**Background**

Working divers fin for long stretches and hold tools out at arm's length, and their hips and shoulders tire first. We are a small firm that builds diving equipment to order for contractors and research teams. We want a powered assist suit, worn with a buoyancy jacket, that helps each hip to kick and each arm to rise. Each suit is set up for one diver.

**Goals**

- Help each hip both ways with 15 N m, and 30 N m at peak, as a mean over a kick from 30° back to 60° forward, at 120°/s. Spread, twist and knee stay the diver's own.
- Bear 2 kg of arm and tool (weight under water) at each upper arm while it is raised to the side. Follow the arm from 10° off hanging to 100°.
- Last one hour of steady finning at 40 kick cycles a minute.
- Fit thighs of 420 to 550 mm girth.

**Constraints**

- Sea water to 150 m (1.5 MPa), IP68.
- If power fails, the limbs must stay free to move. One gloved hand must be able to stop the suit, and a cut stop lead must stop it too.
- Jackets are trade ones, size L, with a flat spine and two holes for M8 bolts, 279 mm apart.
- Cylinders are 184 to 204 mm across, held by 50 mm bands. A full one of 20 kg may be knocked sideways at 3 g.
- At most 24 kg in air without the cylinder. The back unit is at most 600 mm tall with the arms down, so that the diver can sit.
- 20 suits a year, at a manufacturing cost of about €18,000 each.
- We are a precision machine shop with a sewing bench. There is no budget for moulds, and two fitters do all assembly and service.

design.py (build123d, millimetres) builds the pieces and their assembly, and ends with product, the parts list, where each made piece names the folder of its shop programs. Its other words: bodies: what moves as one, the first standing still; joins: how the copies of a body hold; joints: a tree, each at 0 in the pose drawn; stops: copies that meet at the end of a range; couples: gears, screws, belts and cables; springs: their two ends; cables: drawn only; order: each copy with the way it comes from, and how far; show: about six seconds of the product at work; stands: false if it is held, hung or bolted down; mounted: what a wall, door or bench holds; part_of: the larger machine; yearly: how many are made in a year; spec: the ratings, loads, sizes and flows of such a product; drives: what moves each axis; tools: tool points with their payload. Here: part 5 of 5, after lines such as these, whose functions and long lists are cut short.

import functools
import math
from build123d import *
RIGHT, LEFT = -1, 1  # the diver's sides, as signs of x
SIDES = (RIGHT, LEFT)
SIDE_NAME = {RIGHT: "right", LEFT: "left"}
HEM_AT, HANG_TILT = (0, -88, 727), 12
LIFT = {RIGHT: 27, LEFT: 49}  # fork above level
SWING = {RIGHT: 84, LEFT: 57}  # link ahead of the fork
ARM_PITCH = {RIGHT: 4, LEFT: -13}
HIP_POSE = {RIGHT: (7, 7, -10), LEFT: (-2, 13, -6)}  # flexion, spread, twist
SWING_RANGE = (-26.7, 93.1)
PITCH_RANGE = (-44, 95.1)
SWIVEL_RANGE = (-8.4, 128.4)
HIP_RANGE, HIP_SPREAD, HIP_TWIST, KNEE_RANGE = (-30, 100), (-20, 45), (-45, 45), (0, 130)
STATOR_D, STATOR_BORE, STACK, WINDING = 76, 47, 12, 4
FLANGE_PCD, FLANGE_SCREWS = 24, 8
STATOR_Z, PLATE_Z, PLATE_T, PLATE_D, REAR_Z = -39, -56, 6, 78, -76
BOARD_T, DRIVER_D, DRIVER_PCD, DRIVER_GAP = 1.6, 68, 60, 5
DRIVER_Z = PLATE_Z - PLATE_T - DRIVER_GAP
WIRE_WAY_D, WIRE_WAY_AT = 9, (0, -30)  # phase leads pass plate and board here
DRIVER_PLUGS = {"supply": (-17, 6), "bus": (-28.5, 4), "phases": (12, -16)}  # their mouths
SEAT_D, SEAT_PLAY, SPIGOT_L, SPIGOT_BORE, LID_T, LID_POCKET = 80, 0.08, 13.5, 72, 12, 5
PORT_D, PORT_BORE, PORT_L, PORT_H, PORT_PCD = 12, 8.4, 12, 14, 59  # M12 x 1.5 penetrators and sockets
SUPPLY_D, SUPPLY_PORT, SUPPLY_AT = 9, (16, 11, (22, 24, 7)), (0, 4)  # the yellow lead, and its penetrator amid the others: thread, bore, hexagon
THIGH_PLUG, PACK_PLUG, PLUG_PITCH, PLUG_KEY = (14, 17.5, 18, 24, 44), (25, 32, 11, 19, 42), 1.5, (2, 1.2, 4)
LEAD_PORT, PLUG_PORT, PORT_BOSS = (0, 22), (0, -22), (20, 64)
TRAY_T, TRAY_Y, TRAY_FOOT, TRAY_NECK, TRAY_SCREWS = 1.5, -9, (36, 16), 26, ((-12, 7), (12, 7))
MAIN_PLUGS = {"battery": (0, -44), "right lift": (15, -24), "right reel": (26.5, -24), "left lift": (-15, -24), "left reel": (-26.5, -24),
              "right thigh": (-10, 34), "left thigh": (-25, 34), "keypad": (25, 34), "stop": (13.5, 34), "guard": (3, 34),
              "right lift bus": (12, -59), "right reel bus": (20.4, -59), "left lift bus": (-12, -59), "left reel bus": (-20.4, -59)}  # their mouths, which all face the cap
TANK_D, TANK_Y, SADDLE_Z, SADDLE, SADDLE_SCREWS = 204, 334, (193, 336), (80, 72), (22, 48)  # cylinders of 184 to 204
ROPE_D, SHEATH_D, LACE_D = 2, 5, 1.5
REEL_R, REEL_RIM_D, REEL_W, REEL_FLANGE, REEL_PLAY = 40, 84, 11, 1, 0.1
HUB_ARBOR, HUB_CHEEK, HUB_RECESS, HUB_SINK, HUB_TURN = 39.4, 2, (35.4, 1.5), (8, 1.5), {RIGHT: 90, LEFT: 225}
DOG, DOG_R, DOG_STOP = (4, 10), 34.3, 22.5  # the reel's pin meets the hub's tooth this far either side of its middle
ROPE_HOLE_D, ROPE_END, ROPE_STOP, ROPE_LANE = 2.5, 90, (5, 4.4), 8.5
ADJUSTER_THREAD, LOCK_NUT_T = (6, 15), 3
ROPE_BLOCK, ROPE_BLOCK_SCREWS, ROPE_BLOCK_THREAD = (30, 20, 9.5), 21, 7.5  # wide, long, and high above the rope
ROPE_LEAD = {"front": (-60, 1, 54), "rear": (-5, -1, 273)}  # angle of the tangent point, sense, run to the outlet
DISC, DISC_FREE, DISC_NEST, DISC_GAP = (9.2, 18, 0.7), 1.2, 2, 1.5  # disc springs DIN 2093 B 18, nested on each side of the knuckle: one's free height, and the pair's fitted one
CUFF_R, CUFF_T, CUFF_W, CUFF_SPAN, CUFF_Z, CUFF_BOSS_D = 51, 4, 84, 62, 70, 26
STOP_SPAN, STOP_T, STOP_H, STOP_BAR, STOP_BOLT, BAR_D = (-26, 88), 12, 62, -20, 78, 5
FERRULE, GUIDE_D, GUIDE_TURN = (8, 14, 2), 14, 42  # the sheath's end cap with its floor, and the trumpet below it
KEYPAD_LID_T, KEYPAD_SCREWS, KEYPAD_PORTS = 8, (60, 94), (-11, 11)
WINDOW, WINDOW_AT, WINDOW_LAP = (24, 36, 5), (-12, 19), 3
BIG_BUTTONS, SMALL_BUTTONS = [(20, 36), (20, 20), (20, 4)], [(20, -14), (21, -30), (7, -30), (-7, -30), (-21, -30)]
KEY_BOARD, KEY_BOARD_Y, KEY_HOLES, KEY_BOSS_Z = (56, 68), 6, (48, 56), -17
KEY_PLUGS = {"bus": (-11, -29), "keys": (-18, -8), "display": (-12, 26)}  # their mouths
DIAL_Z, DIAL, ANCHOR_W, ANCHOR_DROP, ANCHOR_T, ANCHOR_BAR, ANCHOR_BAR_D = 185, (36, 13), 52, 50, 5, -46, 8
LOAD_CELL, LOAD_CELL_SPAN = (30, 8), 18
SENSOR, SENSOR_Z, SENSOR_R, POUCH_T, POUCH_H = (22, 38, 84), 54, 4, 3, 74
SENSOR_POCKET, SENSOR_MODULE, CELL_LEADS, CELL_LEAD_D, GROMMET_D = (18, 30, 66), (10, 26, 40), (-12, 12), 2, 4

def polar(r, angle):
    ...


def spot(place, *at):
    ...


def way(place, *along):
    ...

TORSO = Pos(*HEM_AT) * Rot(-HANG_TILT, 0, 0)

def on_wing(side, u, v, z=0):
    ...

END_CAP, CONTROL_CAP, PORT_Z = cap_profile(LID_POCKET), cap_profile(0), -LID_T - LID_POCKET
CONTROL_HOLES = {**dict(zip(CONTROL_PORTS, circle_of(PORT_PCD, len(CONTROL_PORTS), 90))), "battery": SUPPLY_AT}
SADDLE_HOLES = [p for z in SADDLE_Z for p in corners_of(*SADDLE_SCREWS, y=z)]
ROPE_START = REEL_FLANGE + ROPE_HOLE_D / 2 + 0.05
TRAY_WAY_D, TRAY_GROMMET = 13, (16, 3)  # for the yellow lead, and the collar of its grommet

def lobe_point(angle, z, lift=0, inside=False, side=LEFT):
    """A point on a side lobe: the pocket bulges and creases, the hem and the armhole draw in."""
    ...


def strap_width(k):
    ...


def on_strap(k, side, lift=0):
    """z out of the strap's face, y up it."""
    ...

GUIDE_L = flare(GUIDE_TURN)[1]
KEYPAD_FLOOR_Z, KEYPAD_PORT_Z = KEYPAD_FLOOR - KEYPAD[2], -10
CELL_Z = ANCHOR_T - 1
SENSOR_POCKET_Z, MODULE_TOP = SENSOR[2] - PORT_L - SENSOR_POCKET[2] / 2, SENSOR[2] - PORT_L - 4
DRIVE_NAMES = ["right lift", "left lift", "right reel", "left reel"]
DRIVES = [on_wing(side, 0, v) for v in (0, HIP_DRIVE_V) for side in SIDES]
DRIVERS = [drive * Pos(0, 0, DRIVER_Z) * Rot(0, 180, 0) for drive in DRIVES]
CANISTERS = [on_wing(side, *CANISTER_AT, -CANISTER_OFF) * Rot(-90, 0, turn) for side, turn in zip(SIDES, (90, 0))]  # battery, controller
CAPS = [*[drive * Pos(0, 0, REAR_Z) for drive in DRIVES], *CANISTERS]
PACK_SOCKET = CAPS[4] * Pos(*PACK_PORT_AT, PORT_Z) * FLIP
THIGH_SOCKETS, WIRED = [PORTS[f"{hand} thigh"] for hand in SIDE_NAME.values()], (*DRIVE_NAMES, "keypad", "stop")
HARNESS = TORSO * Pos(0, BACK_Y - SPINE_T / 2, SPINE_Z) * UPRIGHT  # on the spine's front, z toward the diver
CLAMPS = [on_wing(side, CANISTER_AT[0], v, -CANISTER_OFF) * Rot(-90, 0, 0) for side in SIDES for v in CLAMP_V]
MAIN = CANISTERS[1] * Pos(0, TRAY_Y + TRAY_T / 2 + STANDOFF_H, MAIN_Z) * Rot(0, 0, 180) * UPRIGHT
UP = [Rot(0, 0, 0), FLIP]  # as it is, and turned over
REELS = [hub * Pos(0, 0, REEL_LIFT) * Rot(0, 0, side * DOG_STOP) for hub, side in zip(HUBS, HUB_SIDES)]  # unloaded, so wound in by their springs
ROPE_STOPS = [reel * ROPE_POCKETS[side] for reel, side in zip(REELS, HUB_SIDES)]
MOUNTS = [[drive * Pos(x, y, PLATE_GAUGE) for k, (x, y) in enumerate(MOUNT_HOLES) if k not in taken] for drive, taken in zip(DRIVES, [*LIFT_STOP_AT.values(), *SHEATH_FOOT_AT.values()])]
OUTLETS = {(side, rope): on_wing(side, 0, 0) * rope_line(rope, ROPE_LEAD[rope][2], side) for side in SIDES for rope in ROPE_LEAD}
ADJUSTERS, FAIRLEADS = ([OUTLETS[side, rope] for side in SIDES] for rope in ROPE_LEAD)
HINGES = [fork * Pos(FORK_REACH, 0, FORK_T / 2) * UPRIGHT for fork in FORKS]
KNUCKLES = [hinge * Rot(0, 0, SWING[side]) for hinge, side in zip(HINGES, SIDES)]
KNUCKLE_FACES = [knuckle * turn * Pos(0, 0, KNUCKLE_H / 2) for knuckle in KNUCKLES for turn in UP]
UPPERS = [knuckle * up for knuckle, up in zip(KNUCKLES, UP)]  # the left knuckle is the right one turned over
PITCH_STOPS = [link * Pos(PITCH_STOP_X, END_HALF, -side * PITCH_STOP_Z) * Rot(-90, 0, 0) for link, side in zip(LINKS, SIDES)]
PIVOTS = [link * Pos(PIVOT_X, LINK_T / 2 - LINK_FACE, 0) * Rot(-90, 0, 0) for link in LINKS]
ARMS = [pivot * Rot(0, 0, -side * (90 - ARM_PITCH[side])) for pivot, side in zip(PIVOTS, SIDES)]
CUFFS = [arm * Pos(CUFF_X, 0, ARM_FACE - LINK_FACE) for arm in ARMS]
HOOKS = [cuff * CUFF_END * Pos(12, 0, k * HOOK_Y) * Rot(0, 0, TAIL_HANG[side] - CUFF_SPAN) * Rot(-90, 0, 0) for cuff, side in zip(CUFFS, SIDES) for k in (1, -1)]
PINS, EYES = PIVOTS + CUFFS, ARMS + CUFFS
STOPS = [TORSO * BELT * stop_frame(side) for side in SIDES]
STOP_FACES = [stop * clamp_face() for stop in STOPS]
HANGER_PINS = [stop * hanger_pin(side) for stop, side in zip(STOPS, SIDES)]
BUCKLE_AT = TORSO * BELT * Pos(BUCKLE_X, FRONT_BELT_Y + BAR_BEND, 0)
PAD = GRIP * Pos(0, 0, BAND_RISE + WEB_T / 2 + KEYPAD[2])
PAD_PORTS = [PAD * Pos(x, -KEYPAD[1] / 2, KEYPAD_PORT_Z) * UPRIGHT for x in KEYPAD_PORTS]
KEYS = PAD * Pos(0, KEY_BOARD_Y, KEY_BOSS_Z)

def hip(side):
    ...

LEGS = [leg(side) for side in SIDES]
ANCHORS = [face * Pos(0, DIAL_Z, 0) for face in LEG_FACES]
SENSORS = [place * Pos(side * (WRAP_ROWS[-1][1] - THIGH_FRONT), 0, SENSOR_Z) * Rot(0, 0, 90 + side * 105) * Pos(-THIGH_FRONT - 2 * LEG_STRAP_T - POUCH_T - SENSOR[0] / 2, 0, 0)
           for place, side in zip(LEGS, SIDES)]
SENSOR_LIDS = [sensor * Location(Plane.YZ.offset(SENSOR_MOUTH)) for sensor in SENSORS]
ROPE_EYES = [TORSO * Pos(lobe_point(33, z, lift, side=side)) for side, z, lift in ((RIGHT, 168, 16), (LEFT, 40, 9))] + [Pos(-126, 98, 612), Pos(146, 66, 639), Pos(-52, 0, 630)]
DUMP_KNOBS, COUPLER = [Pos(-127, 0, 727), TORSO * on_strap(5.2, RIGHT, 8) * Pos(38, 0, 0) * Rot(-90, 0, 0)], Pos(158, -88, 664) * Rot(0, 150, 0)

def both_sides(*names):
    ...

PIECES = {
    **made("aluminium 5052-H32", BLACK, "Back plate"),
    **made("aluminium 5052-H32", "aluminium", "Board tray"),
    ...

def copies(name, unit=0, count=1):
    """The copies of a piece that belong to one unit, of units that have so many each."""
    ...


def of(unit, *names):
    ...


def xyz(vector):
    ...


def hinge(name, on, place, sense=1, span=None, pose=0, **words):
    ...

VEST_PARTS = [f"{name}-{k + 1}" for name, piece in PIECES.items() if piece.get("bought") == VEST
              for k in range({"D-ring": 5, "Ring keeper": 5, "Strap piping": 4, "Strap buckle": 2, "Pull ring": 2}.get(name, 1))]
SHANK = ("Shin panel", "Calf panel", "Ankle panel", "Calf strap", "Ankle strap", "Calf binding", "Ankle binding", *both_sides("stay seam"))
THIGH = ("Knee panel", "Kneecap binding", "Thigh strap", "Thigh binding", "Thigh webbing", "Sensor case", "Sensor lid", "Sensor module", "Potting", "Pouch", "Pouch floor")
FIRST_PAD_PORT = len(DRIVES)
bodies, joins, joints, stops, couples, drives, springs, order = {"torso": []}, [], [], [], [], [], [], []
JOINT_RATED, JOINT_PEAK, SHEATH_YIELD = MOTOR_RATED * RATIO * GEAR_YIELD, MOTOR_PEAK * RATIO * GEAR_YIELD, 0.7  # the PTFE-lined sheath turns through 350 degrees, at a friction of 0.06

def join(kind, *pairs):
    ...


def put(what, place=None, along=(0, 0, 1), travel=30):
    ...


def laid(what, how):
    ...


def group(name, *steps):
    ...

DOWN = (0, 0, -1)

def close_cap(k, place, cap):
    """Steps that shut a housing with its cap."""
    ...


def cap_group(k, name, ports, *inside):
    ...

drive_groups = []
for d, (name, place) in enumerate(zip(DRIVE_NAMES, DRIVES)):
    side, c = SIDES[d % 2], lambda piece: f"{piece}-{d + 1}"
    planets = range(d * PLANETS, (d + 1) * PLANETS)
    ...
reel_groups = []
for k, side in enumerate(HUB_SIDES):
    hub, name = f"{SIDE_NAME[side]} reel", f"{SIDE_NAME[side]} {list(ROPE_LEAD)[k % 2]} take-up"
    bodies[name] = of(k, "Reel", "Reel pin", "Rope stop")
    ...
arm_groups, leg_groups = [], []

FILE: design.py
for i, side in enumerate(SIDES):
    hand, c = SIDE_NAME[side], lambda piece: f"{piece}-{i + 1}"
    pivot = ("Pivot pin", "Wave washer", "Pin cap", "Pin screw", "Index washer", "Pivot nut")
    bolts, curved = copies("Knuckle bolt", i, 2) + copies("Tube bolt", i, 2), f"{hand.title()} curved link-1"
    thrust = [(copy, KNUCKLE_FACES[k]) for k in (2 * i, 2 * i + 1) for copy in of(k, "Swing bush", "Swing shim") + copies("Disc spring", k, DISC_NEST)]
    rings, hooks, tails = copies("Split ring", i, 2), copies("Release buckle", i, 2), of(i, "Long tail", "Short tail")
    bodies[f"{hand} swing"] = of(i, "Knuckle", "Link tube", "Pitch stop", "Pitch stop screw", *pivot) + [curved] + [copy for copy, _ in thrust] + bolts + copies("Tube nut", i, 4)
    bodies[f"{hand} pitch"] = of(i, "Arm link", "Pivot bush") + of(i + 2, *pivot)
    bodies[f"{hand} cuff"] = of(i, "Cuff shell", "Cuff pad", "Cuff sling", "Hook strap", "Snap hook") + of(i + 2, "Pivot bush") + rings + hooks + copies("Pull tab", i, 2) + tails
    raised = {f"{hand} lift": 75 - LIFT[side]}
    # An arm that reaches straight ahead lies along the lift's axis: it moves freely, but carries its own load
    joints += [hinge(f"{hand} swing", f"{hand} lift", KNUCKLES[i], 1, SWING_RANGE, SWING[side], holds_by=[f"Disc spring-{2 * DISC_NEST * (i + 1)}", c("Fork")], after=raised),
               hinge(f"{hand} pitch", f"{hand} swing", PIVOTS[i], side, PITCH_RANGE, ARM_PITCH[side], holds_by=of(i, "Wave washer", "Arm link"), after=raised),
               hinge(f"{hand} cuff", f"{hand} pitch", CUFFS[i], 1, SWIVEL_RANGE, holds_by=[f"Wave washer-{i + 3}", c("Cuff shell")], after=raised)]
    for joint, (mover, *met) in zip(joints[-3:], (of(i, "Knuckle", "Fork", "Fork"), [c("Arm link"), curved, c("Pitch stop")], of(i, "Cuff shell", "Arm link", "Arm link"))):
        stops += [{"joint": joint["name"], "at": end, "between": [mover, other]} for end, other in zip(joint["range"], met)]
    join("press", *[(pin, c("Fork")) for pin in copies("Fork pin", i, 2)])
    join("press", *[(bush, c("Knuckle")) for bush in copies("Swing bush", i, 2)], of(i, "Pivot bush", "Arm link"), (f"Pivot bush-{i + 3}", c("Cuff shell")))
    join("glue", of(i, "Cuff pad", "Cuff shell"))
    join("sew", of(i, "Cuff sling", "Cuff shell"))  # it is stitched to the pad through the shell's slots
    join("sew", *zip(tails, hooks))  # each hook-and-loop tail loops its buckle's bar and is sewn to itself; it goes round the arm onto the sling
    join("sew", of(i, "Hook strap", "Cuff sling"), of(i, "Hook strap", "Snap hook"))  # the strap loops the hook's bar likewise
    join("linked", *[(ring, c("Cuff shell")) for ring in rings], *zip(rings, hooks))
    pinned = lambda k: [put(of(k, "Pivot pin"), PINS[k], DOWN, 25), *[put(of(k, piece), PINS[k], travel=15) for piece in ("Wave washer", "Pin cap", "Pin screw")]]
    clamped = lambda k: [put(of(k, "Index washer"), PINS[k], DOWN, 20), put(of(k, "Pivot nut"), PINS[k], DOWN, 15)]
    link = group(f"{hand} link", put([c("Knuckle")]), *[put([copy], face, travel=15) for copy, face in thrust],
                 put([c("Link tube")], KNUCKLES[i], (1, 0, 0)), put([curved], KNUCKLES[i], (1, 0, 0)), put(bolts, UPPERS[i], travel=40), put(copies("Tube nut", i, 4), UPPERS[i], DOWN, 15),
                 put([c("Pitch stop")], PITCH_STOPS[i]), put([c("Pitch stop screw")], PITCH_STOPS[i], travel=35))
    cuff = group(f"{hand} cuff shell", put([c("Cuff shell")]), put(of(i + 2, "Pivot bush"), CUFFS[i], DOWN, 25), *pinned(i + 2))
    arm = group(f"{hand} arm link", put([c("Arm link")]), put([c("Pivot bush")], ARMS[i], DOWN, 20), *pinned(i), put(cuff, CUFFS[i], travel=40), *clamped(i + 2),
                laid([c("Cuff pad")], "opened"), laid([c("Cuff sling")], "threaded"), *[put(pair, HOOKS[2 * i], (1, 0, 0)) for pair in map(list, zip(hooks, copies("Pull tab", i, 2)))],
                laid(rings, "opened"), laid(tails, "threaded"), put([c("Snap hook")], CUFFS[i]), laid([c("Hook strap")], "threaded"))
    arm_groups.append(group(f"{hand} arm", put(link), put(arm, PIVOTS[i], travel=40), *clamped(i)))

    half = ("Thigh panel", "Thigh peak", "Peak binding", "Anchor", "Load cell", "Dial", "Anchor strap", "Ladder lock")
    port = f"Penetrator-{FIRST_PAD_PORT + 3 + i}"
    bodies[f"{hand} leg"] = of(i, *THIGH) + of(2 * i, *half) + of(2 * i + 1, *half) + copies("Cell screw", i, 4) + copies("Sensor screw", i, 4) + copies("Lead grommet", i, 2) + [port]
    flexion, spread, twist = HIP_POSE[side]
    bodies[f"{hand} knee"] = of(i, *SHANK) + copies("Hem binding", i, 2)
    joints += [{"name": f"{hand} hip", "type": "ball", "on": "torso", "moves": f"{hand} leg", "at": xyz(hip(side).position), "axis": [-1, 0, 0], "slack": True,  # the wrap only hangs on its ropes; the ball is the diver's own hip
                "range": {"turn": [end - flexion for end in HIP_RANGE], "lean": sorted(side * (end - spread) for end in HIP_SPREAD), "tilt": list(HIP_TWIST)}, "after": {f"{SIDE_NAME[-side]} hip.lean": -side * 30}},
               hinge(f"{hand} knee", f"{hand} leg", LEGS[i] * Rot(0, 90, 0), 1, KNEE_RANGE, flexes=c("Knee panel"))]  # the neoprene folds with the diver's knee
    front, rear = (of(2 * i + k, "Thigh panel", "Thigh peak") for k in (0, 1))
    # The leg straps are sewn on at one end and close by hook and loop
    join("sew", front, rear, (front[0], rear[0]), *[(c(piece), front[0]) for piece in ("Knee panel", "Thigh strap")], (c("Thigh webbing"), rear[0]), of(i, "Kneecap binding", "Knee panel"),
         *[of(i, piece, "Shin panel") for piece in ("Knee panel", "Calf panel", "Ankle panel", "Calf strap", "Ankle strap")],
         *[of(i, f"{level} binding", f"{level} strap") for level in ("Thigh", "Calf", "Ankle")], of(i, "Pouch", "Thigh strap"), of(i, "Pouch floor", "Pouch"))
    trims = copies("Peak binding", i, 2) + copies("Hem binding", i, 2) + of(i, *both_sides("stay seam"))
    join("sew", *zip(trims, [front[1], rear[1], *of(i, "Shin panel", "Ankle panel", "Shin panel", "Shin panel")]))
    join("clamp", of(i, "Pouch", "Sensor case"))  # the pouch grips by its stretch
    join("press", *[(grommet, c("Sensor case")) for grommet in copies("Lead grommet", i, 2)])
    join("glue", of(i, "Sensor module", "Sensor case"), of(i, "Potting", "Sensor case"))
    anchor_groups = []
    for k in (2 * i, 2 * i + 1):
        # The strap loops the anchor's bar, is threaded through the ladder lock, and is sewn to itself and to the thigh strap
        join("sew", of(k, "Anchor strap", "Anchor"), of(k, "Ladder lock", "Anchor strap"), (f"Anchor strap-{k + 1}", c("Thigh strap")))
        anchor_groups.append(group(f"anchor {k + 1}", put(of(k, "Anchor")), put(of(k, "Load cell"), ANCHORS[k], travel=15), put(copies("Cell screw", k, 2), ANCHORS[k], DOWN, 15),
                                   put(of(k, "Dial"), ANCHORS[k], travel=15), laid(of(k, "Anchor strap"), "threaded"), put(of(k, "Ladder lock"), ANCHORS[k], travel=15)))
    sensor = group(f"{hand} sensor", put([c("Sensor case")]), put([c("Sensor module")], SENSORS[i], (1, 0, 0)), put([port, *copies("Lead grommet", i, 2)], SENSORS[i], travel=15), laid([c("Potting")], "poured"),
                   put([c("Sensor lid")], SENSOR_LIDS[i]), put(copies("Sensor screw", i, 4), SENSOR_LIDS[i], travel=15))
    leg_groups.append(group(
        f"{hand} wrap", put([c("Knee panel")]), put([front[0], c("Shin panel")], LEGS[i], (0, -1, 0), 70), put([rear[0], *of(i, "Calf panel", "Ankle panel")], LEGS[i], (0, 1, 0)),
        put([front[1]], LEGS[i]), put([rear[1]], LEGS[i], (0, 1, 0)), laid([c("Kneecap binding"), *trims], "wound"),
        laid(of(i, "Thigh strap", "Calf strap", "Ankle strap", "Thigh webbing"), "wound"), laid(of(i, "Thigh binding", "Calf binding", "Ankle binding"), "wound"),
        *[put(g, ANCHORS[2 * i + k]) for k, g in enumerate(anchor_groups)], laid([c("Pouch")], "wound"), put([c("Pouch floor")], SENSORS[i], DOWN), put(sensor, SENSORS[i], travel=90)))

battery = group("battery", put(["Canister-1"]), put(["Battery pad-1"], CAPS[4], DOWN, 170), put(["Battery-1"], CAPS[4], DOWN, 170), *close_cap(4, CAPS[4], cap_group(4, "Battery cap-1", ["Battery socket-1"])))
tray = group("tray", put(["Board tray-1"]), put(copies("Standoff", 0, 4), MAIN, DOWN, 15), put(["Gap pad-1"], MAIN, travel=15), put(["Tray grommet-1"], CAPS[5], travel=10))
control_cap = cap_group(5, "Control cap-1", ["Supply penetrator-1"], put(copies("Lead gland", 0, len(WIRED)), CAPS[5], DOWN, 15), put(copies("Bulkhead socket", 0, 2), CAPS[5], DOWN, 15),
                        put(tray, CAPS[5]), put(copies("Tray screw", 0, 2), CAPS[5], travel=15),
                        put(["Main board-1"], MAIN, travel=15), put(copies("Main board screw", 0, 4), MAIN, travel=15))
controller = group("controller", put(["Canister-2"]), *close_cap(5, CAPS[5], control_cap))
lid = group("keypad face", put(["Keypad lid-1"]), put(["Window-1"], PAD), put(["Display-1"], PAD, DOWN), put(copies("Large button seal", 0, 3) + copies("Small button seal", 0, 5), PAD),
            put(copies("Stop switch", 0, 3) + copies("Small button", 0, 5), PAD))
keypad = group("keypad", put(["Keypad case-1"]), put([f"Penetrator-{FIRST_PAD_PORT + k}" for k in (1, 2)], PAD_PORTS[0], travel=15), put(["Keypad board-1"], PAD), put(copies("Keypad board screw", 0, 4), PAD),
               laid(["Keypad seal-1"], "opened"), put(lid, PAD), put(copies("Keypad screw", 0, 4), PAD), put(["Band bar-1"], PAD, DOWN, 10), put([*copies("Band screw", 0, 2), "Test screw-1"], PAD, DOWN, 15))
stop_groups = [group(f"{SIDE_NAME[side]} stop", put([f"{SIDE_NAME[side].title()} belt stop-1"]), put(of(i, "Hanger pin"), HANGER_PINS[i], DOWN, 80), put(of(i, "Belt spacer"), STOP_FACES[i], travel=15),
                     put(of(i, "Belt bolt"), STOPS[i], travel=75), put(of(i, "Belt nut"), STOPS[i], DOWN, 15),
                     put(of(i, "Stop pin"), STOPS[i], DOWN, 65), put(of(i, "Rope guide"), STOPS[i], DOWN), put(of(i, "Sheath ferrule"), STOP_FACES[i]),
                     put(of(i, "Sheath clamp"), STOP_FACES[i]), put(copies("Sheath screw", i, 4), STOP_FACES[i])) for i, side in enumerate(SIDES)]
join("press", *[(piece, "Board tray-1") for piece in (*copies("Standoff", 0, 4), "Tray grommet-1")], *zip(copies("Stop pin", 0, 2) + copies("Hanger pin", 0, 2), 2 * of(0, *both_sides("belt stop"))))
join("glue", *zip(copies("Fairlead", 0, 2) + copies("Rope guide", 0, 2), copies("Fairlead block", 0, 2) + of(0, *both_sides("belt stop"))), ("Gap pad-1", "Board tray-1"), ("Back pad-1", "Harness plate-1"))
join("clamp", *[(f"Canister clamp-{k + 1}", f"Canister-{k // 2 + 1}") for k in range(4)], ("Keypad band-1", "Band bar-1"))
join("clamp", ("Keypad band-1", "Inflator hose-1"))  # an elastic loop, stretched over the hose's ribs
join("glue", ("Window-1", "Keypad lid-1"), ("Display-1", "Keypad lid-1"))
join("tie", *[of(k, "Tank band", "Tank saddle") for k in (0, 1)])  # threaded through saddle and back plate, and buckled
join("sew", *[("Rear belt-1", keeper) for keeper in copies("Belt keeper", 0, 2)])
join("tie", *[("Rear belt-1", f"{lobe}-1") for lobe in both_sides("lobe")])  # the belt is buckled tight round vest and diver
join("sew", *zip(copies("Hanger strap", 0, 2), of(0, *both_sides("lower strap"))))
join("tie", *[of(k, "Hanger strap", "Hanger pin") for k in (0, 1)])
# Each belt end loops its spacer, pin or bar, and is held by stitches, by hook and loop, or by the ladder lock
join("tie", *[("Rear belt-1", spacer) for spacer in copies("Belt spacer", 0, 2)], *[(f"{belt}-1", piece) for i, belt in enumerate(both_sides("front belt")) for piece in (f"Stop pin-{i + 1}", "Belt buckle-1")])

order.append(put(["Back plate-1"]))
for d, place in enumerate(DRIVES):
    first = sum(map(len, MOUNTS[:d]))
    order += [put(drive_groups[d], place, DOWN), put(copies("Mount screw", 0, first + len(MOUNTS[d]))[first:], place, travel=15)]
for i, side in enumerate(SIDES):
    place, clamps = DRIVES[i + 2], copies("Canister clamp", i, 2)
    block = group(f"{SIDE_NAME[side]} sheath block", put([f"{SIDE_NAME[side].title()} sheath block-1"]), put(of(i, "Adjuster nut"), ADJUSTERS[i], travel=15), put(of(i, "Adjuster"), ADJUSTERS[i], travel=20))
    outlet = group(f"{SIDE_NAME[side]} outlet", put(of(i, "Fairlead block")), put(of(i, "Fairlead"), FAIRLEADS[i], travel=15))
    order += [put(block, place), put(copies("Sheath block screw", i, 3), place), put(outlet, place), put(copies("Fairlead screw", i, 2), place, DOWN, 15)]
    fork = group(f"{SIDE_NAME[side]} fork", put(of(i, "Fork")), put(copies("Fork pin", i, 2), DRIVES[i], DOWN, 15))
    # The ropes are threaded through the outlets and wound on before the cover goes down
    order += [put(reel_groups[2 * i + 1], place), put(reel_groups[2 * i], place), put(copies("Reel screw", i, FLANGE_SCREWS), place), put(clamps, place, DOWN), put(copies("Foot screw", i, 4), place),
              put([f"{SIDE_NAME[side].title()} reel cover-1"], place, travel=45), put(copies("Cover screw", i, 2), place, DOWN, 20), put(copies("Cover bolt", i, 2), place, travel=45), put(copies("Cover nut", i, 2), place, DOWN, 10),
              put((battery, controller)[i], CANISTERS[i], DOWN, 170), put(copies("Clamp screw", i, 2), CLAMPS[2 * i], (1, 0, 0)), put(copies("Clamp nut", i, 2), CLAMPS[2 * i], (-1, 0, 0), 15),
              put(copies("Lift stop", i, 2), DRIVES[i]), put(copies("Lift stop screw", i, 2), DRIVES[i]), put(fork, DRIVES[i]), put(copies("Fork screw", i, FLANGE_SCREWS), DRIVES[i])]
order += [put(copies("Tank saddle", 0, 2), TORSO, (0, 1, 0)), put(copies("Saddle screw", 0, len(SADDLE_HOLES)), TORSO, (0, -1, 0)),
          *[{"put": copies(piece, k, 4), "path": [xyz(way(TORSO, 0, 20, 0)), xyz(way(TORSO, 0, 0, SADDLE[1]))]} for piece in ("Saddle washer", "Saddle nut") for k in (0, 1)],
          laid(copies("Tank band", 0, 2), "threaded"),
          put(copies("Harness spacer", 0, 2), HARNESS), put(VEST_PARTS, HARNESS, travel=100), put(["Harness plate-1"], HARNESS), put(copies("Harness bolt", 0, 2), HARNESS, travel=95),
          *[put(copies(piece, 0, 2), HARNESS, DOWN, 20) for piece in ("Harness washer", "Harness nut")], put(["Back pad-1"], HARNESS),
          *[put(stop, place) for stop, place in zip(stop_groups, STOP_FACES)], put(["Belt buckle-1"], BUCKLE_AT, (0, -1, 0)),
          laid(["Rear belt-1", "Right front belt-1", "Left front belt-1", *copies("Hanger strap", 0, 2)], "threaded"), laid(copies("Belt keeper", 0, 2), "threaded"), put(keypad, PAD), laid(["Keypad band-1"], "threaded")]
for i in range(2):
    order += [put(arm_groups[i], KNUCKLES[i], (1, 0, 0), 25), put(of(i, "Swing bolt"), HINGES[i] * UP[i], travel=65), put(of(i, "Swing nut"), HINGES[i] * UP[i], DOWN, 15), put(leg_groups[i], Pos(), DOWN)]
order += [put([*copies("Rope eye", 0, 5), *copies("Dump knob", 0, 2), "Lead coupler-1"], Pos(), (0, -1, 0)), put([*copies("Lead plug", 0, 2), "Battery plug-1"], TORSO, DOWN, 15)]


def line(d, finish, *runs):
    """A cable through runs of (body, frame, points in that frame); a point's last three numbers, if it has six, are the cable's heading there."""
    marks = [(body, spot(place, *p[:3]), way(place, *p[3:]) if p[3:] else None) for body, place, *points in runs for p in points]
    chords = [(b[1] - a[1]).normalized() for a, b in zip(marks, marks[1:])]
    ways = [chords[0], *[a + b for a, b in zip(chords, chords[1:])], chords[-1]]
    return {"d": d, "finish": finish, "through": [[body, xyz(at), xyz((heading or along).normalized())] for (body, at, heading), along in zip(marks, ways)]}


def aside(side, *points):
    """Points of the left side, on either side."""
    return [tuple(v * side if k % 3 == 0 else v for k, v in enumerate(p)) for p in points]


def in_torso(*points):
    return "torso", TORSO, *points


def from_controller(plug, shift=0):
    """From its socket on the main board, out through its port of the control cap."""
    (u, v), (x, y) = MAIN_PLUGS[plug], CONTROL_HOLES[plug]
    socket = ("torso", MAIN, (u + shift, v, PLUG_Z, 0, -1, 0), *[(u + shift, v - 18, 15, 0, -1, 0.7), (u + shift, -8, 22, 0, -1, 0)] * (v > 0), *[(u, -50, 9)] * (plug in DRIVE_NAMES))
    past_tray = [(math.copysign(25, x) + shift, 14, TRAY_NECK + 14, 0, -0.5, -1), (math.copysign(23, x) + shift, -13 if y < -20 else -5, 19)] * (y < 0)
    tip = THIGH_PLUG[4] if "thigh" in plug else PORT_H
    return socket, ("torso", CAPS[5], *past_tray, (x + shift, y, -2, *DOWN), (x + shift, y, -LID_T - tip, *DOWN))


# Supply rails
#   43.2 V, 40 A   battery, through its protection board, a 50 A connector, the yellow lead of 2 x 4 mm2 and the main board's 40 A ATO fuse. The pack's socket is dead
#                  unless its interlock core finds the main board or the charger: unplugging is the main switch, and a cut lead trips the pack
#   interlock      1 mA from the pack's own cells. Every trip fires a latch across it, which that current holds until the plug is pulled: a leak, a motor rail that
#                  outlives a stop, a controller that is silent for 2 s, or under 45 k to the sea from either pole or from both
#   43.2 V, 37 A   motor rail: six transistors, on only while stop loop and controller both allow it; four branches with a 15 A fuse each, in leads of 2 x 1.5 mm2.
#                  A reel draws 7 A rated and 15.5 A at the peak of a kick; a lift, held to 180 degrees a second, 3 A at most
#   12 V, 0.3 A    on each driver board, from the motor rail: gate drivers, and 3.3 V for its controller and encoder
#   9 V, 0.5 A     standby rail, ahead of the switch: the drives' controllers and encoders during a stop
#   5 V, 0.5 A     main board's converter: both sensor modules and the keypad, each behind a resettable fuse of 0.16 A; 3.3 V from it for the controllers and the display
# Drivers and inputs
#   four motors    each by the bridge on its own driver board, 7 A rated, 15 A peak; three phase leads; CAN and the standby rail in the drive lead
#   four encoders  on the underside of each driver board, over the magnet. They read the rotor and count its turns; after switching on,
#                  each lift homes gently on its lower stop, and each reel where its front rope's load cell starts to pull, with the diver standing
#   load cells     front and rear of each thigh, by their leads into that thigh's sensor module
#   sensor modules a supply lead and a CAN lead each, from the main board; from the thigh's angle the reel knows the idle rope's take-up, and closes it softly
#   keypad         five buttons and the display into the keypad board; 5 V and CAN through the coupler from the main board
#   stop switches  all three tall knobs, in series on a lead of their own: a finger on any of them, or a palm on the keypad, stops the drives.
#                  Anything but their 10 ohm cuts the motor rail
#   leak probes    on each driver board and on the main board. There are no brakes and no fans.
# Only what the diver takes off has a plug: the battery, each thigh, and the keypad at its coupler. The battery's fits nowhere else; the others carry the same
# 5 V and CAN, and each thigh's sleeve stands above its neighbours, with 16 free on the inside and open air on the outside.
# Drives, keypad and stop are wired in: the lead is potted in its unit, pushed through its gland in the control cap, and gets the board's keyed plug afterwards.
# A lead's cores, and the tails of the socket that it mates with, are drawn as one cable
LEAD, ROPE, PLUG_Z, TIP_Z = "black rubber", "#d8dade steel", BOARD_T + 3.5, REAR_Z + PORT_Z - PORT_H
cables = [line(SUPPLY_D, "#e6dc28 rubber", *from_controller("battery"), in_torso((85, 217, 62, -1, -0.3, 0), (4, 204, 94, -1, -0.1, 0.2), (-46, 204, 72, -0.75, 0.15, -0.75), (-99, 218, 29, -1, 0.27, 0)),
               ("torso", PACK_SOCKET, (0, 0, PACK_PLUG[4], *DOWN), (0, 0, PORT_Z - SPIGOT_L, *DOWN)))]
for shift, end in ((-2.5, (-TRAY_SCREWS[1][0], TRAY_SCREWS[1][1], TRAY_T + 3, *DOWN)), (2.5, (0, SUPPLY_AT[1] + SUPPLY_D / 2, TRAY_T + 2 * TRAY_GROMMET[1], *DOWN))):  # the sea's potential from the cap, and the interlock from the yellow lead
    u, v = MAIN_PLUGS["guard"]
    cables.append(line(1.2, "green plastic", ("torso", MAIN, (u + shift, v, PLUG_Z, 0, -1, 0), (u + shift, 0, 20, 0, -1, 0), (u + shift, -50, 20, 0, -1, 0)), ("torso", CAPS[5], end)))
for d, (name, place) in enumerate(zip(DRIVE_NAMES, DRIVES)):
    side, wing_place, lane = SIDES[d % 2], on_wing(SIDES[d % 2], 0, 0), 8 * (d // 2)
    if side == LEFT:
        away = [("torso", wing_place, (37 + 2.5 * lane, -394, -92 + lane, 1, 0, -0.1), (71 + 2.5 * lane, -358, -88 + 2 * lane, 0, 1, 0.2), (64, -240, -40 - 4 * lane, 0, 1, 0))]
    else:
        away = [in_torso((76 - lane / 2, 228 - 2.4 * lane, 76, -1, -0.5, 0), (42 - lane / 2, 204 - 2 * lane, 112, -0.6, -0.5, 0.8), (0, 184 - lane, 144 - lane, -1, -0.2, 0.15)),
                ("torso", wing_place, *aside(side, (-50, -305 - lane, -5.2, 1, 0, 0), (32, -305 - lane, -5.2, 1, 0, 0), (62 + lane / 2, -270, -14 - lane, 0, 1, -0.2)))]
    if d < 2:
        climb = aside(side, (64, -120, -16, 0, 1, 0), (66, -6, -12, 0, 1, 0), (52, 48, -10, -0.6, 0.8, 0), (14, 72, -34, -0.6, 0, -0.8), (2, 78, TIP_Z, 0, 0, -1), (0, 50, TIP_Z - 28, 0, -1, 0))
    else:
        climb = aside(side, (62, -70, -72, 0, 1, -0.2), (56, -6, -122, -0.4, 0.7, -0.5), (28, 20, TIP_Z - 28, -1, 0.1, 0))
    cables.append(line(6, LEAD, *from_controller(name), *away, ("torso", place, *climb, (*LEAD_PORT, TIP_Z, 0, 0, 1), (*LEAD_PORT, REAR_Z - LID_POCKET, 0, 0, 1))))
    cables.append(line(1.6, LEAD, ("torso", MAIN, (*MAIN_PLUGS[f"{name} bus"], PLUG_Z - 1.5, 0, -1, 0)), ("torso", CAPS[5], (*CONTROL_HOLES[name], 0, *DOWN))))
    inlet = DRIVER_Z - REAR_Z + LID_POCKET
    for plug, size, across in (("supply", 2, -2), ("supply", 2, 2), ("bus", 1.6, 0)):
        x, y = DRIVER_PLUGS[plug]
        cables.append(line(size, "red plastic" if across > 0 else LEAD, ("torso", DRIVERS[d], (across, LEAD_PORT[1] + 2 * (not across), inlet + 3, *DOWN), (across - 8, LEAD_PORT[1] - 4 + 2 * (not across), PLUG_Z + 1, -1, -0.2, 0),
                                                                                 (x - 1.25 * across, y - 2 * abs(across), PLUG_Z - 1, 0, -1, 0))))
    for across in (-1, 0, 1):
        (x, y), (u, v) = WIRE_WAY_AT, DRIVER_PLUGS["phases"]
        cables.append(line(2, ("red plastic", LEAD, "yellow plastic")[across], ("torso", DRIVERS[d], (x + 2.2 * across, y, DRIVER_Z - STATOR_Z + STACK + WINDING, 0, 0, 1),
                                                                               (x + 2.2 * across, y, -2, 0, 0, 1),
                                                                               (x + 2 + 2.6 * across, y + 7, PLUG_Z + 1, 0.5, 0.85, 0), (u + 3.5 * across, v, PLUG_Z, 0.3, 1, 0), (u + 3.5 * across, v + 6, PLUG_Z, 0, 1, 0))))

# The ropes are 7 x 19 stainless, 1.6 in a nylon jacket of 2, and break at 1.4 kN. The rear one leaves level with the hem, passes under the bladder and stays
# behind the hip over its whole range. The drives assist from -30 to 60 degrees; further forward the rear rope lies on the diver's seat, and is only kept taut.
# The hip's range takes 340 of the front rope and 245 of the rear one, on top of two dead turns, which leave 70 N at the rope's stop.
FULL_TURNS = (3, 2, 2, 3)
SHEATH_ARCH = {RIGHT: [(242, 142, 376), (222, 86, 368), (216, 10, 346), (220, -70, 346), (200, -146, 336), (134, -171, 304)],
               LEFT: [(244, 144, 382), (226, 80, 416), (200, -30, 436), (168, -170, 376), (128, -180, 316)]}
LEAD_FALL = {RIGHT: [[(-208, -106, 780), (-208, -120, 620)], [(-212, -144, 748), (-205, -164, 640)]], LEFT: [[(216, -72, 770), (222, -66, 616)], [(228, -92, 735), (229, -74, 590)]]}

for i, side in enumerate(SIDES):
    hand, stop, wrap = SIDE_NAME[side], STOP_FACES[i], f"{SIDE_NAME[side]} leg"
    exits = {rope: OUTLETS[side, rope] for rope in ROPE_LEAD}
    sheath = [("torso", exits["front"], (0, 0, LOCK_NUT_T + 4, 0, 0, 1), (0, 0, LOCK_NUT_T + 15, 0, 0, 1)), in_torso(*aside(side, *SHEATH_ARCH[side])), ("torso", stop, (0, STOP_H / 2, 0, 0, -1, 0), (0, FERRULE[2], 0, 0, -1, 0))]
    cables.append(line(SHEATH_D, "black plastic", *sheath))
    for k, rope in enumerate(ROPE_LEAD):
        (angle, sense, _), n, reel, eye = ROPE_LEAD[rope], 2 * i + k, f"{hand} {rope} take-up", ROPE_EYES[i + 2 * k]
        wound = (sense * (angle - HUB_TURN[side]) - DOG_STOP - ROPE_END) % 360 + 360 * FULL_TURNS[n]
        turns = [(side * (ROPE_END + wound * step / 22), ROPE_START + ROPE_D * wound / 360 * step / 22) for step in range(23)]
        coil = [(*polar(REEL_R, a), z, *polar(side, a + 90), 0) for a, z in turns]
        guide = [*sheath, ("torso", stop, (0, GUIDE_L - STOP_H / 2 - 2, 0, 0, -1, 0))] if rope == "front" else [("torso", exits[rope], (0, 0, 4, 0, 0, 1))]
        droop = [in_torso(tuple(lobe_point(31, 66, 6, side=side)))] if (rope, side) == ("front", RIGHT) else [("torso", Pos(), (-130, 50, 492))] if (rope, side) == ("rear", RIGHT) else []
        to_dial = lambda across: (wrap, ANCHORS[2 * i + k], (across * 12, 32, CELL_Z + LOAD_CELL[1] + 2), (across * 12, 9, CELL_Z + LOAD_CELL[1] + 2, 0, -1, 0))
        cables.append(line(ROPE_D, ROPE, (f"{hand} reel", REELS[n], *coil[:-2]), ("torso", REELS[n], *coil[-2:]), ("torso", exits[rope], (0, 0, -ROPE_BLOCK[1], 0, 0, 1)), *guide,
                           ("torso", eye, (0, 0, 0, *DOWN), (0, 0, -42, *DOWN)), *droop, to_dial(-1)))
        # The rope's end, from the groove to its stop, is drawn as a length of its own
        cables.append(line(ROPE_D, ROPE, (reel, ROPE_STOPS[n], (-ROPE_D, 0, 0), (REEL_R - DOG_R, 0, 0))))
        cables.append(line(LACE_D, "white fabric", ("torso", eye, (0, 0, -41, *DOWN)), *droop, to_dial(1)))
        cables.append(line(LACE_D, "white fabric", ("torso", eye, (0, 0, -41, -0.5, -0.3, -1), (-9, -6, -62), (-14, -8, -96))))  # the knot's loose end
        reach = side * (1, -1)[k]  # the way from this anchor to the thigh box
        cables.append(line(CELL_LEAD_D, LEAD, (wrap, ANCHORS[2 * i + k], *aside(reach, (LOAD_CELL[0] / 2, 0, CELL_Z + 4, 1, 0, 0), (ANCHOR_W / 2 + 2, 0, CELL_Z + 4, 1, 0, 0), (58, -14, -10))),
                           (wrap, SENSORS[i], (1, reach * CELL_LEADS[1], SENSOR[2] + 9, *DOWN), (1, reach * CELL_LEADS[1], MODULE_TOP, *DOWN))))
    for shift, fall in zip((-2.05, 2.05), LEAD_FALL[side]):
        under = [(124 + shift, 186, 50, -0.8, -0.5, 0), (20, 136 + shift, 74, -1, -0.1, 0), (-110, 128 + shift, 84, -1, -0.2, 0.1), (-192 + shift, 66, 132), (-210 + shift, -2, 160, 0, -1, 0)]
        beside = [(176 + shift, 224, 50, 0.7, -0.7, 0), (206 + shift, 176, 66, 0.1, -1, 0.3), (204 + shift, 110, 88), (212 + shift, 40, 108, 0.1, -1, 0)]
        cables.append(line(4, LEAD, *from_controller(f"{hand} thigh", shift), in_torso(*(under, beside)[i]), ("torso", Pos(), *fall),
                           (wrap, SENSORS[i], (1, shift, SENSOR[2] + PORT_H + 2, *DOWN), (1, shift, MODULE_TOP, *DOWN))))

into_keypad = lambda k: ("torso", PAD_PORTS[k], (0, 0, PORT_H + 2, *DOWN), (0, 0, -PORT_L - 2, *DOWN))
STOP_FORK = (KEYPAD_PORTS[1], -30, KEYPAD_PORT_Z)  # where the stop lead's two cores part
cables += [line(4, LEAD, *from_controller("keypad"), in_torso((122, 214, 82, 1, 0.3, -0.1), (176, 210, 80, 1, -0.4, 0), (196, 168, 54, -0.1, -1, -0.4), (178, 80, 24), (152, 20, -14)),
                ("torso", COUPLER, (0, 0, 0, 0, 0, 1), (0, 0, 31, 0, 0, 1))),
           line(4, LEAD, ("torso", COUPLER, (0, 0, 31, 0, 0, 1), (0, 0, 62, 0, 0, 1)), ("torso", Pos(), (212, -110, 592), (230, -126, 660), (228, -106, 786), (224, -86, 913)), in_torso((208, -116, 256)), into_keypad(0),
                ("torso", KEYS, (*KEY_PLUGS["bus"], PLUG_Z, 0, 1, 0))),
           line(3, LEAD, *from_controller("stop"), in_torso((142, 188, 86, 1, -0.1, 0), (182, 194, 92, 1, -0.1, 0.2), (202, 166, 104, 0, -1, 0.3), (196, 120, 128), (196, 70, 200), (208, -10, 258), (204, -100, 276)),
                into_keypad(1), ("torso", PAD, (*STOP_FORK, 0, 1, 0))),
           line(0.6, "#c8862c plastic", ("torso", PAD, (WINDOW_AT[0], WINDOW_AT[1] + 4, -3, *DOWN)), ("torso", KEYS, (*KEY_PLUGS["display"], PLUG_Z - 1.5, 0, 1, 0))),
           line(2.4, LEAD, ("torso", DUMP_KNOBS[0], (0, 0, -22), (0, 0, 0, 0, 0, 1)), in_torso((-128, 88, 48))),
           line(2.4, LEAD, ("torso", DUMP_KNOBS[1], (0, 0, -22), (0, 0, 0, 0, 0, 1)), in_torso(*[tuple(spot(on_strap(k, RIGHT, 2.6), strap_width(k) / 2 - 8, 0, 0)) for k in (4.5, 4, 3.5, 3, 2.5, 2, 1.5, 1)])),
           line(ROPE_D, ROPE, ("torso", ROPE_EYES[4], (0, 0, -30), (0, 0, 0, 0, 0, 1)), in_torso((-58, 88, 46)))]
stop_poles = [(x, y + pole, -4) for x, y in BIG_BUTTONS[::-1] for pole in (-2, 2)]
cables += [line(0.8, "red plastic", ("torso", PAD, (*a, *DOWN), (a[0], (a[1] + b[1]) / 2, -9, 0, 1, 0), (*b, 0, 0, 1))) for a, b in zip(stop_poles[1::2], stop_poles[2::2])]
cables += [line(0.8, "red plastic", ("torso", PAD, (*STOP_FORK, 0, 1, 0), (x - 4 * k, y - 8, -11, 0, 1, 0), (x, y, z, 0, 0, 1))) for k, (x, y, z) in enumerate((stop_poles[0], stop_poles[-1]))]
for k, (x, y) in enumerate(SMALL_BUTTONS):
    for pole in (0, 1):
        u, v = KEY_PLUGS["keys"][0], KEY_PLUGS["keys"][1] + 1.25 * (len(SMALL_BUTTONS) - 0.5 - 2 * k - pole)
        toward = Vector(u + 10 - x, v + KEY_BOARD_Y - y).normalized()
        cables.append(line(0.8, ("white plastic", LEAD)[pole], ("torso", PAD, (x, y + 2 * pole - 1, -4, *DOWN), (x + 4 * toward.X, y + 2 * pole - 1 + 4 * toward.Y, -8, *toward)),
                           ("torso", KEYS, (u, v, PLUG_Z - 1.5, -1, 0, 0))))


HUNG, HALF_UP, HELD, AHEAD = {side: (LIFT[side], SWING[side], ARM_PITCH[side]) for side in SIDES}, (66, 62, 0), (90, 45 + HANG_TILT, 0), (96, 46, 60)  # lift, swing and pitch


def stroke(seconds, hips, knees, arms=None):
    moves = {}
    for side, hip_turn, knee in zip(SIDES, hips, knees):
        shoulder = [angle - hung for angle, hung in zip(arms or HUNG[side], HUNG[side])]
        moves |= {f"{SIDE_NAME[side]} {joint}": angle for joint, angle in zip(("hip.turn", "knee", "lift", "swing", "pitch"), (hip_turn, knee, *shoulder))}
    return {"move": moves, "seconds": seconds}


product = {
    "name": "Cable-driven diving exosuit with powered shoulders",
    "yearly": 20,
    "pieces": PIECES, "bodies": bodies, "joins": joins, "joints": joints, "stops": stops, "couples": couples, "drives": drives, "springs": springs, "cables": cables, "order": order,
    "tools": [{"on": f"Cuff shell-{i + 1}", "at": xyz(spot(cuff, 0, 0, CUFF_Z)), "payload_kg": 2} for i, cuff in enumerate(CUFFS)],
    "part_of": "diver", "stands": False, "mounted": ["Back plate-1"],
    "show": [stroke(1, (22, -14), (10, 35), HALF_UP), stroke(1, (-22, 30), (40, 10), HELD), stroke(1, (24, -16), (10, 40), HELD),
             stroke(1.1, (-22, 30), (40, 10), AHEAD), stroke(1.1, (22, -14), (10, 35), HALF_UP), stroke(0.8, (0, 0), (0, 0))],
    "spec": {"grams": 21900,
             "volts": 43.2, "ip": 68,
             "loads": [*[{"on": f"Dial-{k + 1}", "newtons": round(1000 * JOINT_PEAK / REEL_R), "way": xyz(way(anchor, 0, 1, 0))} for k, anchor in enumerate(ANCHORS)],
                       *[{"on": saddle, "newtons": 300, "way": [1, 0, 0]} for saddle in copies("Tank saddle", 0, 2)],  # a full cylinder, sideways at 3 g
                       *[{"joint": f"{hand} lift", "newton_metres": JOINT_PEAK} for hand in SIDE_NAME.values()]]},
}
